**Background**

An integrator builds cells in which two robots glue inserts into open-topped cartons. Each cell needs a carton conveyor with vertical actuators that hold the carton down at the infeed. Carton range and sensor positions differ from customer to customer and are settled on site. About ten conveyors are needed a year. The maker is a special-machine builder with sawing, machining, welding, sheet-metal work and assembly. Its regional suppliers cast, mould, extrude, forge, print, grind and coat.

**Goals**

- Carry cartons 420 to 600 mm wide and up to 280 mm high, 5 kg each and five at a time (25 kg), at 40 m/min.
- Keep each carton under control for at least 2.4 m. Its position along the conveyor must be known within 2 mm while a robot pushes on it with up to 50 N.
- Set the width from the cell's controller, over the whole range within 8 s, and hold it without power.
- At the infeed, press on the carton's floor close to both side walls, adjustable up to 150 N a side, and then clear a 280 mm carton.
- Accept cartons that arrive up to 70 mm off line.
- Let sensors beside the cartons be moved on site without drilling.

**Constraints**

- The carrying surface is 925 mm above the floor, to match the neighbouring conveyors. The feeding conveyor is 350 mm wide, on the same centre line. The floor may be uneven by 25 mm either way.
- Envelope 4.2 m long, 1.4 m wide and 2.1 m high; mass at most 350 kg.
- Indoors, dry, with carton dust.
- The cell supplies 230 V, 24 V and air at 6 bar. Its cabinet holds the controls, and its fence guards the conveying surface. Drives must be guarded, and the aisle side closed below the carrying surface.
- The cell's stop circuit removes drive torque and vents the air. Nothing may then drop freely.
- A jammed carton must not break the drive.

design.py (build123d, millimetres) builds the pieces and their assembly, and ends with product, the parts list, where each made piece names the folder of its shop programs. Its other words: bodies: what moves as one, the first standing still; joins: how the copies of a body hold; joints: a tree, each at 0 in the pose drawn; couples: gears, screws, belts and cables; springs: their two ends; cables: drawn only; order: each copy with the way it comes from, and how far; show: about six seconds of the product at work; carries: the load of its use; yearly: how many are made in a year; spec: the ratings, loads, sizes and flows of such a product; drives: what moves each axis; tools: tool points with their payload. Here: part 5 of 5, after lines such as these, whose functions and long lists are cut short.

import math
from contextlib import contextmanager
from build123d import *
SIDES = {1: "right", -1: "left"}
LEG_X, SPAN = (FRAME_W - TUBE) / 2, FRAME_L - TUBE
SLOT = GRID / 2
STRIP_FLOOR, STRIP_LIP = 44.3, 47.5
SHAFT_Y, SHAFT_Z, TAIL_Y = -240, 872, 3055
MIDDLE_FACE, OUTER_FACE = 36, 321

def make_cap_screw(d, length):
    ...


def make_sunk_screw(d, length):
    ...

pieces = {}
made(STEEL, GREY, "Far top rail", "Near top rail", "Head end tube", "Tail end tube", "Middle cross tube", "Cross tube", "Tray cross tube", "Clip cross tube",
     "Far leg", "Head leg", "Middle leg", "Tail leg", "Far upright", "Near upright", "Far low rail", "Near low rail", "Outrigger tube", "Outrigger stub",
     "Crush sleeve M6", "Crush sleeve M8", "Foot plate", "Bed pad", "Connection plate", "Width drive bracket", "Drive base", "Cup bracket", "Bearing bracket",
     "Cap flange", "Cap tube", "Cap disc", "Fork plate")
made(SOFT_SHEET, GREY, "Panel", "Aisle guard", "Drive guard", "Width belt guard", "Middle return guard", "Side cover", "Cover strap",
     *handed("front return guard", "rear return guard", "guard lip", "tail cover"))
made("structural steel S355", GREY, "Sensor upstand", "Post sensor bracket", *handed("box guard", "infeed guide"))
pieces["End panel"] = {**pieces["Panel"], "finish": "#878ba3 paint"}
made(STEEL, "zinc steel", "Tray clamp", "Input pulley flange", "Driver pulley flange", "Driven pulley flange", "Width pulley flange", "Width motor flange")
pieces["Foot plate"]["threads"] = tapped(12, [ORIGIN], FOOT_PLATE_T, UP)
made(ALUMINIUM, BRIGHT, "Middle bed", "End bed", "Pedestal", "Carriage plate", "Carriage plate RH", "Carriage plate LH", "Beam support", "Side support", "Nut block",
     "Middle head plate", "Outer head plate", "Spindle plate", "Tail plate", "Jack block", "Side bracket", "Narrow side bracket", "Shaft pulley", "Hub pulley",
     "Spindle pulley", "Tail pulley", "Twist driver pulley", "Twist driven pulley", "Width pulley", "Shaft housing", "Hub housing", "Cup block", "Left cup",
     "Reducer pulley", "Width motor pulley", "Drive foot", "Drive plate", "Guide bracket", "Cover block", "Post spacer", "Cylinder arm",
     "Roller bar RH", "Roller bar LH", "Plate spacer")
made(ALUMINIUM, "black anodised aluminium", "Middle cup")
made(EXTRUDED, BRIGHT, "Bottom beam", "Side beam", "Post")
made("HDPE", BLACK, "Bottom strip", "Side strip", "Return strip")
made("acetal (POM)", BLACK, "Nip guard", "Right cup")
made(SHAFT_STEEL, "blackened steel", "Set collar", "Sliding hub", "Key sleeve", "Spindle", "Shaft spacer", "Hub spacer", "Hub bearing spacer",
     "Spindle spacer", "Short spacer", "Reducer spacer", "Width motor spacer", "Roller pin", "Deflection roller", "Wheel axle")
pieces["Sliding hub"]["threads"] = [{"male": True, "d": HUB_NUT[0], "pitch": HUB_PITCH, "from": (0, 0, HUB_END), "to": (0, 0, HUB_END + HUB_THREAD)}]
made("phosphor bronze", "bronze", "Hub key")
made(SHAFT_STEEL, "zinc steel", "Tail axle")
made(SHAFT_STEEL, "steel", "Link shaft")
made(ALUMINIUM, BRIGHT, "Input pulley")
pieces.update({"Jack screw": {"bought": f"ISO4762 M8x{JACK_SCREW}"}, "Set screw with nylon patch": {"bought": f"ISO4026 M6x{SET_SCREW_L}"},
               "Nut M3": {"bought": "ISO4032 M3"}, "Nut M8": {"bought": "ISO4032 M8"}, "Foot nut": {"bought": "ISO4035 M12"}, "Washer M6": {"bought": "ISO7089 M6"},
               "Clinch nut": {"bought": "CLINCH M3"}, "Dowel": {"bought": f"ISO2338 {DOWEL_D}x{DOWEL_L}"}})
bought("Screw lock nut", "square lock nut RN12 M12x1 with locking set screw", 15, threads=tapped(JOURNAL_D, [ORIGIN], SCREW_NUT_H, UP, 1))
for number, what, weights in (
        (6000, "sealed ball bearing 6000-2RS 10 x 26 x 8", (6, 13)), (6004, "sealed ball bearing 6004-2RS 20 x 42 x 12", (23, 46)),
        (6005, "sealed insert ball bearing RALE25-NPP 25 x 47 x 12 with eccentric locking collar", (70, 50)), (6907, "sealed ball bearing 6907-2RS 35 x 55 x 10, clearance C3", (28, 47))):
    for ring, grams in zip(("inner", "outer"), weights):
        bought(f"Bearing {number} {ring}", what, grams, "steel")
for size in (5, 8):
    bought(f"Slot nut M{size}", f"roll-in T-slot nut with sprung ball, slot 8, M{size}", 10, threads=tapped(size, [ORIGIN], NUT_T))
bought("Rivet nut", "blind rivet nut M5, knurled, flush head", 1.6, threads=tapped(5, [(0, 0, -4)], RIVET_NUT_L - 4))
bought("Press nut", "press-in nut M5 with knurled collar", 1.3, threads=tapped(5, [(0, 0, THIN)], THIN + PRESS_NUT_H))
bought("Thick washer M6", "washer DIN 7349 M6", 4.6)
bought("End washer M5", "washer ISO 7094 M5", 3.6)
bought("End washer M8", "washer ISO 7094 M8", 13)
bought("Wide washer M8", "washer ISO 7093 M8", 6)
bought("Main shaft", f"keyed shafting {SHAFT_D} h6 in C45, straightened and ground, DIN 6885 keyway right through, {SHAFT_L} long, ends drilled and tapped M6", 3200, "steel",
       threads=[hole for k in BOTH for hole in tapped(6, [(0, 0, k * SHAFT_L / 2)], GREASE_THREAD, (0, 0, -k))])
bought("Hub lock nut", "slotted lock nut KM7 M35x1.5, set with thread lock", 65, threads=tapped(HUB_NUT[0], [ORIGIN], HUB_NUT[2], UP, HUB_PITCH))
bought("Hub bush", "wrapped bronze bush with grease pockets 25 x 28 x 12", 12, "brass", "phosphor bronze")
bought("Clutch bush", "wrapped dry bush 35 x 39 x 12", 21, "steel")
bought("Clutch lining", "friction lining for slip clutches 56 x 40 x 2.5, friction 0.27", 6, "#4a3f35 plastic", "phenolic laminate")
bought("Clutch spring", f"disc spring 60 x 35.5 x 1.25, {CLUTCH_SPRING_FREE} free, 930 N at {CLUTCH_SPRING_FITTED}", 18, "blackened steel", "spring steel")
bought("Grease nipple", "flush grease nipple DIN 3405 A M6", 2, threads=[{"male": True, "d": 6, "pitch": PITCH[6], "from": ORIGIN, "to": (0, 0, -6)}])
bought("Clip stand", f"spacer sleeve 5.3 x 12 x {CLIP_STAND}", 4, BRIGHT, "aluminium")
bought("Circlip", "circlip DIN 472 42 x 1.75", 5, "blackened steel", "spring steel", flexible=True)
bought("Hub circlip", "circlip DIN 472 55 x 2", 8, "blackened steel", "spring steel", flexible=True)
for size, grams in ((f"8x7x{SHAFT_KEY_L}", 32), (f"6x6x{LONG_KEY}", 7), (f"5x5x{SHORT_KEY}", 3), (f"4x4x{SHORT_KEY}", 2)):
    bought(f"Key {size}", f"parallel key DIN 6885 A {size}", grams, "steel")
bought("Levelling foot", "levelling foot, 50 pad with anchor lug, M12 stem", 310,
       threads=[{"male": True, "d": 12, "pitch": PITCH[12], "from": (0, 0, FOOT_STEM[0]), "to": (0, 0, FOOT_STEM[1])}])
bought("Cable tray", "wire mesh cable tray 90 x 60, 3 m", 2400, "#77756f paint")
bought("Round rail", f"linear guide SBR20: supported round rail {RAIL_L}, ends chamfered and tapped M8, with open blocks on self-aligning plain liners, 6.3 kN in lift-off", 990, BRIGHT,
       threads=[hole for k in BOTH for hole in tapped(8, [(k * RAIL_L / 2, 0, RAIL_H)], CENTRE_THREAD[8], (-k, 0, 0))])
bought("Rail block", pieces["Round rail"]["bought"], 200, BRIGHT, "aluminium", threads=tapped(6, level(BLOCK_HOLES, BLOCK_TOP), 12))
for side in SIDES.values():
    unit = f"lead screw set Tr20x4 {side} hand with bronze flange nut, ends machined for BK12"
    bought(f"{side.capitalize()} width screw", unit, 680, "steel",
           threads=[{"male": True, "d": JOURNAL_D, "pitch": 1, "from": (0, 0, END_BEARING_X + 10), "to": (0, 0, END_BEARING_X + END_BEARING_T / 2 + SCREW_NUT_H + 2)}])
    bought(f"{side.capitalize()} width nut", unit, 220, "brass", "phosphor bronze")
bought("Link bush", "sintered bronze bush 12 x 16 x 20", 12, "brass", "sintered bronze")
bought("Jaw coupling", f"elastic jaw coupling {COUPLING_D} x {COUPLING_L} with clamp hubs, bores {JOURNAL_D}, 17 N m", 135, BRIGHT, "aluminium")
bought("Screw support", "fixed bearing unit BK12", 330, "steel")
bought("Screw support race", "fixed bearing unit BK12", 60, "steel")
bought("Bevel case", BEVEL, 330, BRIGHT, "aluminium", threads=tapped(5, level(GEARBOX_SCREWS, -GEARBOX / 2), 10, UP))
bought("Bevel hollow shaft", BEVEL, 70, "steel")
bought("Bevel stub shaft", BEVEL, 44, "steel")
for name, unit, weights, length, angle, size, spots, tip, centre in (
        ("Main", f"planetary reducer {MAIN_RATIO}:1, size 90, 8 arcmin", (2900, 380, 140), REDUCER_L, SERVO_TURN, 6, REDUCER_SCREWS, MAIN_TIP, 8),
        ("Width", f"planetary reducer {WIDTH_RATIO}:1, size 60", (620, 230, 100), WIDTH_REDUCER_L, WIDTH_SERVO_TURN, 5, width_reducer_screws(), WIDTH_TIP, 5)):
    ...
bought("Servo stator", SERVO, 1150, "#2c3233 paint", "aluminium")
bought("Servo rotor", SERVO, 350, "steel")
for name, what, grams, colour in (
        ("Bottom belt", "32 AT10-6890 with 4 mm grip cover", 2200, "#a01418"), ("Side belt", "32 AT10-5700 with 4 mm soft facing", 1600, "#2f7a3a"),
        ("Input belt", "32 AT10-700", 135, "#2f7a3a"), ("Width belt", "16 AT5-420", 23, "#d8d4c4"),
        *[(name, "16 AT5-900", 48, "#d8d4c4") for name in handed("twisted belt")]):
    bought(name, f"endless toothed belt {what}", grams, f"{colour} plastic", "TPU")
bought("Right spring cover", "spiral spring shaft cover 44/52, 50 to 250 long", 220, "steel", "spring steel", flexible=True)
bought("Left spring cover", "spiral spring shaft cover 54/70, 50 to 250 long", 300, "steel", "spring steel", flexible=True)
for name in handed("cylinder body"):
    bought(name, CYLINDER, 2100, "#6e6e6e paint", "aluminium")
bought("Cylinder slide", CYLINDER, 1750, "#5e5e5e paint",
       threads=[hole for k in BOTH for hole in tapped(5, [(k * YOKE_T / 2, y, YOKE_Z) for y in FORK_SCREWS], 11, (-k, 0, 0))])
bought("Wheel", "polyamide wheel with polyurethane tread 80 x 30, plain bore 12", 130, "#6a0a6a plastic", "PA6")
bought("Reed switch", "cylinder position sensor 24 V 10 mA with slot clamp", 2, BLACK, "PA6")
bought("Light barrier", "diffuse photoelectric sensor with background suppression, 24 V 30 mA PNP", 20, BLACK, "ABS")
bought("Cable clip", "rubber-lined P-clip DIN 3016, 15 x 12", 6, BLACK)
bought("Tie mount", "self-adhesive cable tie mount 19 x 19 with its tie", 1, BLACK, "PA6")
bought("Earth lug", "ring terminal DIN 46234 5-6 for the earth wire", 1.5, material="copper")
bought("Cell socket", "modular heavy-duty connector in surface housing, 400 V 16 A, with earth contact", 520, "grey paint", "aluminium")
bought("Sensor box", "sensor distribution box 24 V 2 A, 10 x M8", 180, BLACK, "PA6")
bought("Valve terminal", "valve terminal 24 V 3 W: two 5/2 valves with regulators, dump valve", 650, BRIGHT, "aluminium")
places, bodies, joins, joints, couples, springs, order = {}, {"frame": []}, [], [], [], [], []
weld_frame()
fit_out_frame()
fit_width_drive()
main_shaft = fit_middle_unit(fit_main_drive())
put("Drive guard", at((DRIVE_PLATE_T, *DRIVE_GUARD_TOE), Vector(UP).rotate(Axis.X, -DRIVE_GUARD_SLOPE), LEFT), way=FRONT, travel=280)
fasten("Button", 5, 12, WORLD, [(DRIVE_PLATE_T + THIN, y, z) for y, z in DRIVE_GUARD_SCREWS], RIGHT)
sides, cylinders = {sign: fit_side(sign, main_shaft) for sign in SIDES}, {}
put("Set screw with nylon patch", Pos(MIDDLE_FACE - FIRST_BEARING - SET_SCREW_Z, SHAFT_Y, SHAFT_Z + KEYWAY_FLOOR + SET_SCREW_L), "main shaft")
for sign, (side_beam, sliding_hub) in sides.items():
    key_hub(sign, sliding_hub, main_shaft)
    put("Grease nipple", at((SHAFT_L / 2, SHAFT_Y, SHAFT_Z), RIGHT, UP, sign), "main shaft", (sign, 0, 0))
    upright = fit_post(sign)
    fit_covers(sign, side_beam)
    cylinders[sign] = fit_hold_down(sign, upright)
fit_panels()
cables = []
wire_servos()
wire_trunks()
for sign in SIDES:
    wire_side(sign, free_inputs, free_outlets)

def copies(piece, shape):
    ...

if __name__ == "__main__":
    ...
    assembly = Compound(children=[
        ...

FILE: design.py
        *copies("Cap screw M4x20 with nylon patch", make_cap_screw(4, 20)),  # Cap screw M4x20 with nylon patch
        *copies("Cap screw M4x30 with nylon patch", make_cap_screw(4, 30)),  # Cap screw M4x30 with nylon patch
        *copies("Cap screw M5x16", make_cap_screw(5, 16)),  # Cap screw M5x16
        *copies("Cap screw M5x20", make_cap_screw(5, 20)),  # Cap screw M5x20
        *copies("Cap screw M5x40", make_cap_screw(5, 40)),  # Cap screw M5x40
        *copies("Cap screw M5x50", make_cap_screw(5, 50)),  # Cap screw M5x50
        *copies("Cap screw M6x12", make_cap_screw(6, 12)),  # Cap screw M6x12
        *copies("Cap screw M6x16", make_cap_screw(6, 16)),  # Cap screw M6x16
        *copies("Cap screw M6x25", make_cap_screw(6, 25)),  # Cap screw M6x25
        *copies("Cap screw M6x30", make_cap_screw(6, 30)),  # Cap screw M6x30
        *copies("Cap screw M6x40", make_cap_screw(6, 40)),  # Cap screw M6x40
        *copies("Cap screw M6x50", make_cap_screw(6, 50)),  # Cap screw M6x50
        *copies("Cap screw M6x60", make_cap_screw(6, 60)),  # Cap screw M6x60
        *copies("Cap screw M6x65", make_cap_screw(6, 65)),  # Cap screw M6x65
        *copies("Cap screw M8x16", make_cap_screw(8, 16)),  # Cap screw M8x16
        *copies("Cap screw M8x20", make_cap_screw(8, 20)),  # Cap screw M8x20
        *copies("Cap screw M8x25", make_cap_screw(8, 25)),  # Cap screw M8x25
        *copies("Cap screw M8x30", make_cap_screw(8, 30)),  # Cap screw M8x30
        *copies("Cap screw M8x50", make_cap_screw(8, 50)),  # Cap screw M8x50
        *copies("Cap screw M8x55", make_cap_screw(8, 55)),  # Cap screw M8x55
        *copies("Cap screw M8x65", make_cap_screw(8, 65)),  # Cap screw M8x65
        *copies("Sunk screw M5x12", make_sunk_screw(5, 12)),  # Sunk screw M5x12
        *copies("Sunk screw M5x20", make_sunk_screw(5, 20)),  # Sunk screw M5x20
        *copies("Sunk screw M5x35", make_sunk_screw(5, 35)),  # Sunk screw M5x35
        *copies("Sunk screw M10x25", make_sunk_screw(10, 25)),  # Sunk screw M10x25
    ])

product = {
    "name": "Carton conveyor for a robot gluing cell",
    "yearly": 10,
    "pieces": pieces,
    "bodies": bodies,
    "joins": joins,
    "joints": joints,
    "couples": couples,
    "springs": springs,
    # The cell's cabinet holds the two servo drives, the controller, the safety relay, the supplies and their breakers and fuses.
    # 230 V, 2.8 A (8.5 A peak) from each servo drive, behind a 10 A breaker: cell socket, 7 mm power cable (4 x 0.75, with earth), main or width servo.
    # 5 V, 0.1 A from each servo drive: cell socket, 7 mm encoder cable, that servo's absolute encoder. Neither has a brake.
    # 24 V, fused at 2 A: cell socket, 7 mm trunk, sensor box, one 3 mm lead and input for each of six light barriers and four cylinder switches (0.22 A).
    # Five barriers see cartons. The one under the right tail sees the width belt guard's flag: it is the width's reference and its limit switch, 2 past the narrowest setting.
    # 24 V, 0.2 A through the safety relay: cell socket, 7 mm trunk, valve terminal.
    # Earth: cell socket, 4 mm2 wire, the frame's own lug. The sliding sides carry only 24 V.
    # Air at 6 bar: the cell's hose, the valve terminal's inlet, two 4 mm hoses to each cylinder.
    # The cell's stop buttons and doors take the torque off both drives on two channels, and drop the dump valve; the wheels then sink through their flow controls.
    # The conveying belts lie open, as they must: the cell's fence is their guard.
    "cables": cables,
    "order": order,
    "drives": [
        # 1.27 N m x 20 x 0.92 at 150 rpm, which is 45 m/min; the peak is limited to 2.7 times that
        {"joint": "main shaft", "by": ["Servo stator-2", "Servo rotor-2"], "rated": 23, "peak": 62, "speed": 900},
        # For each side, on Tr20x4 at 30%: the servo is limited to 0.9 N m (peak 1.2) x 10 x 0.95, which the width belt bears
        {"joint": "width", "by": ["Servo stator-1", "Servo rotor-1"], "rated": 2000, "peak": 2700, "speed": 20},
        # 20 bore at 6 bar, pulling and pushing
        *[{"joint": f"{side} hold-down", "by": cylinders[s], "rated": 140, "peak": 188, "speed": 300} for s, side in SIDES.items()],
    ],
    # Five cartons of 5 kg lie on the three bottom belts, which rest on these strips.
    "carries": [{"on": ["Bottom strip-1", "Bottom strip-2", "Bottom strip-3"], "newtons": 250}],
    "tools": [{"on": f"Bottom strip-{n}", "at": [s * (OUTER_FACE - SLOT), SPAN / 2, SHAFT_Z + STRIP_FLOOR], "payload_kg": 12.5} for n, s in enumerate(SIDES, 2)],
    "show": [
        {"move": {"width": -45}, "seconds": 2.3, "steady": True},
        {"move": {"right hold-down": 220, "left hold-down": 220}, "seconds": 1.2},
        {"move": {"main shaft": 1440, "right wheel": -1720, "left wheel": -1720}, "seconds": 1.8, "steady": True},
        {"move": {"right hold-down": 0, "left hold-down": 0, "main shaft": 2040}, "seconds": 1.2},
    ],
    "spec": {"grams": 316000, "size": [1220, 3757, 1877], "volts": 230, "watts": 800},
}
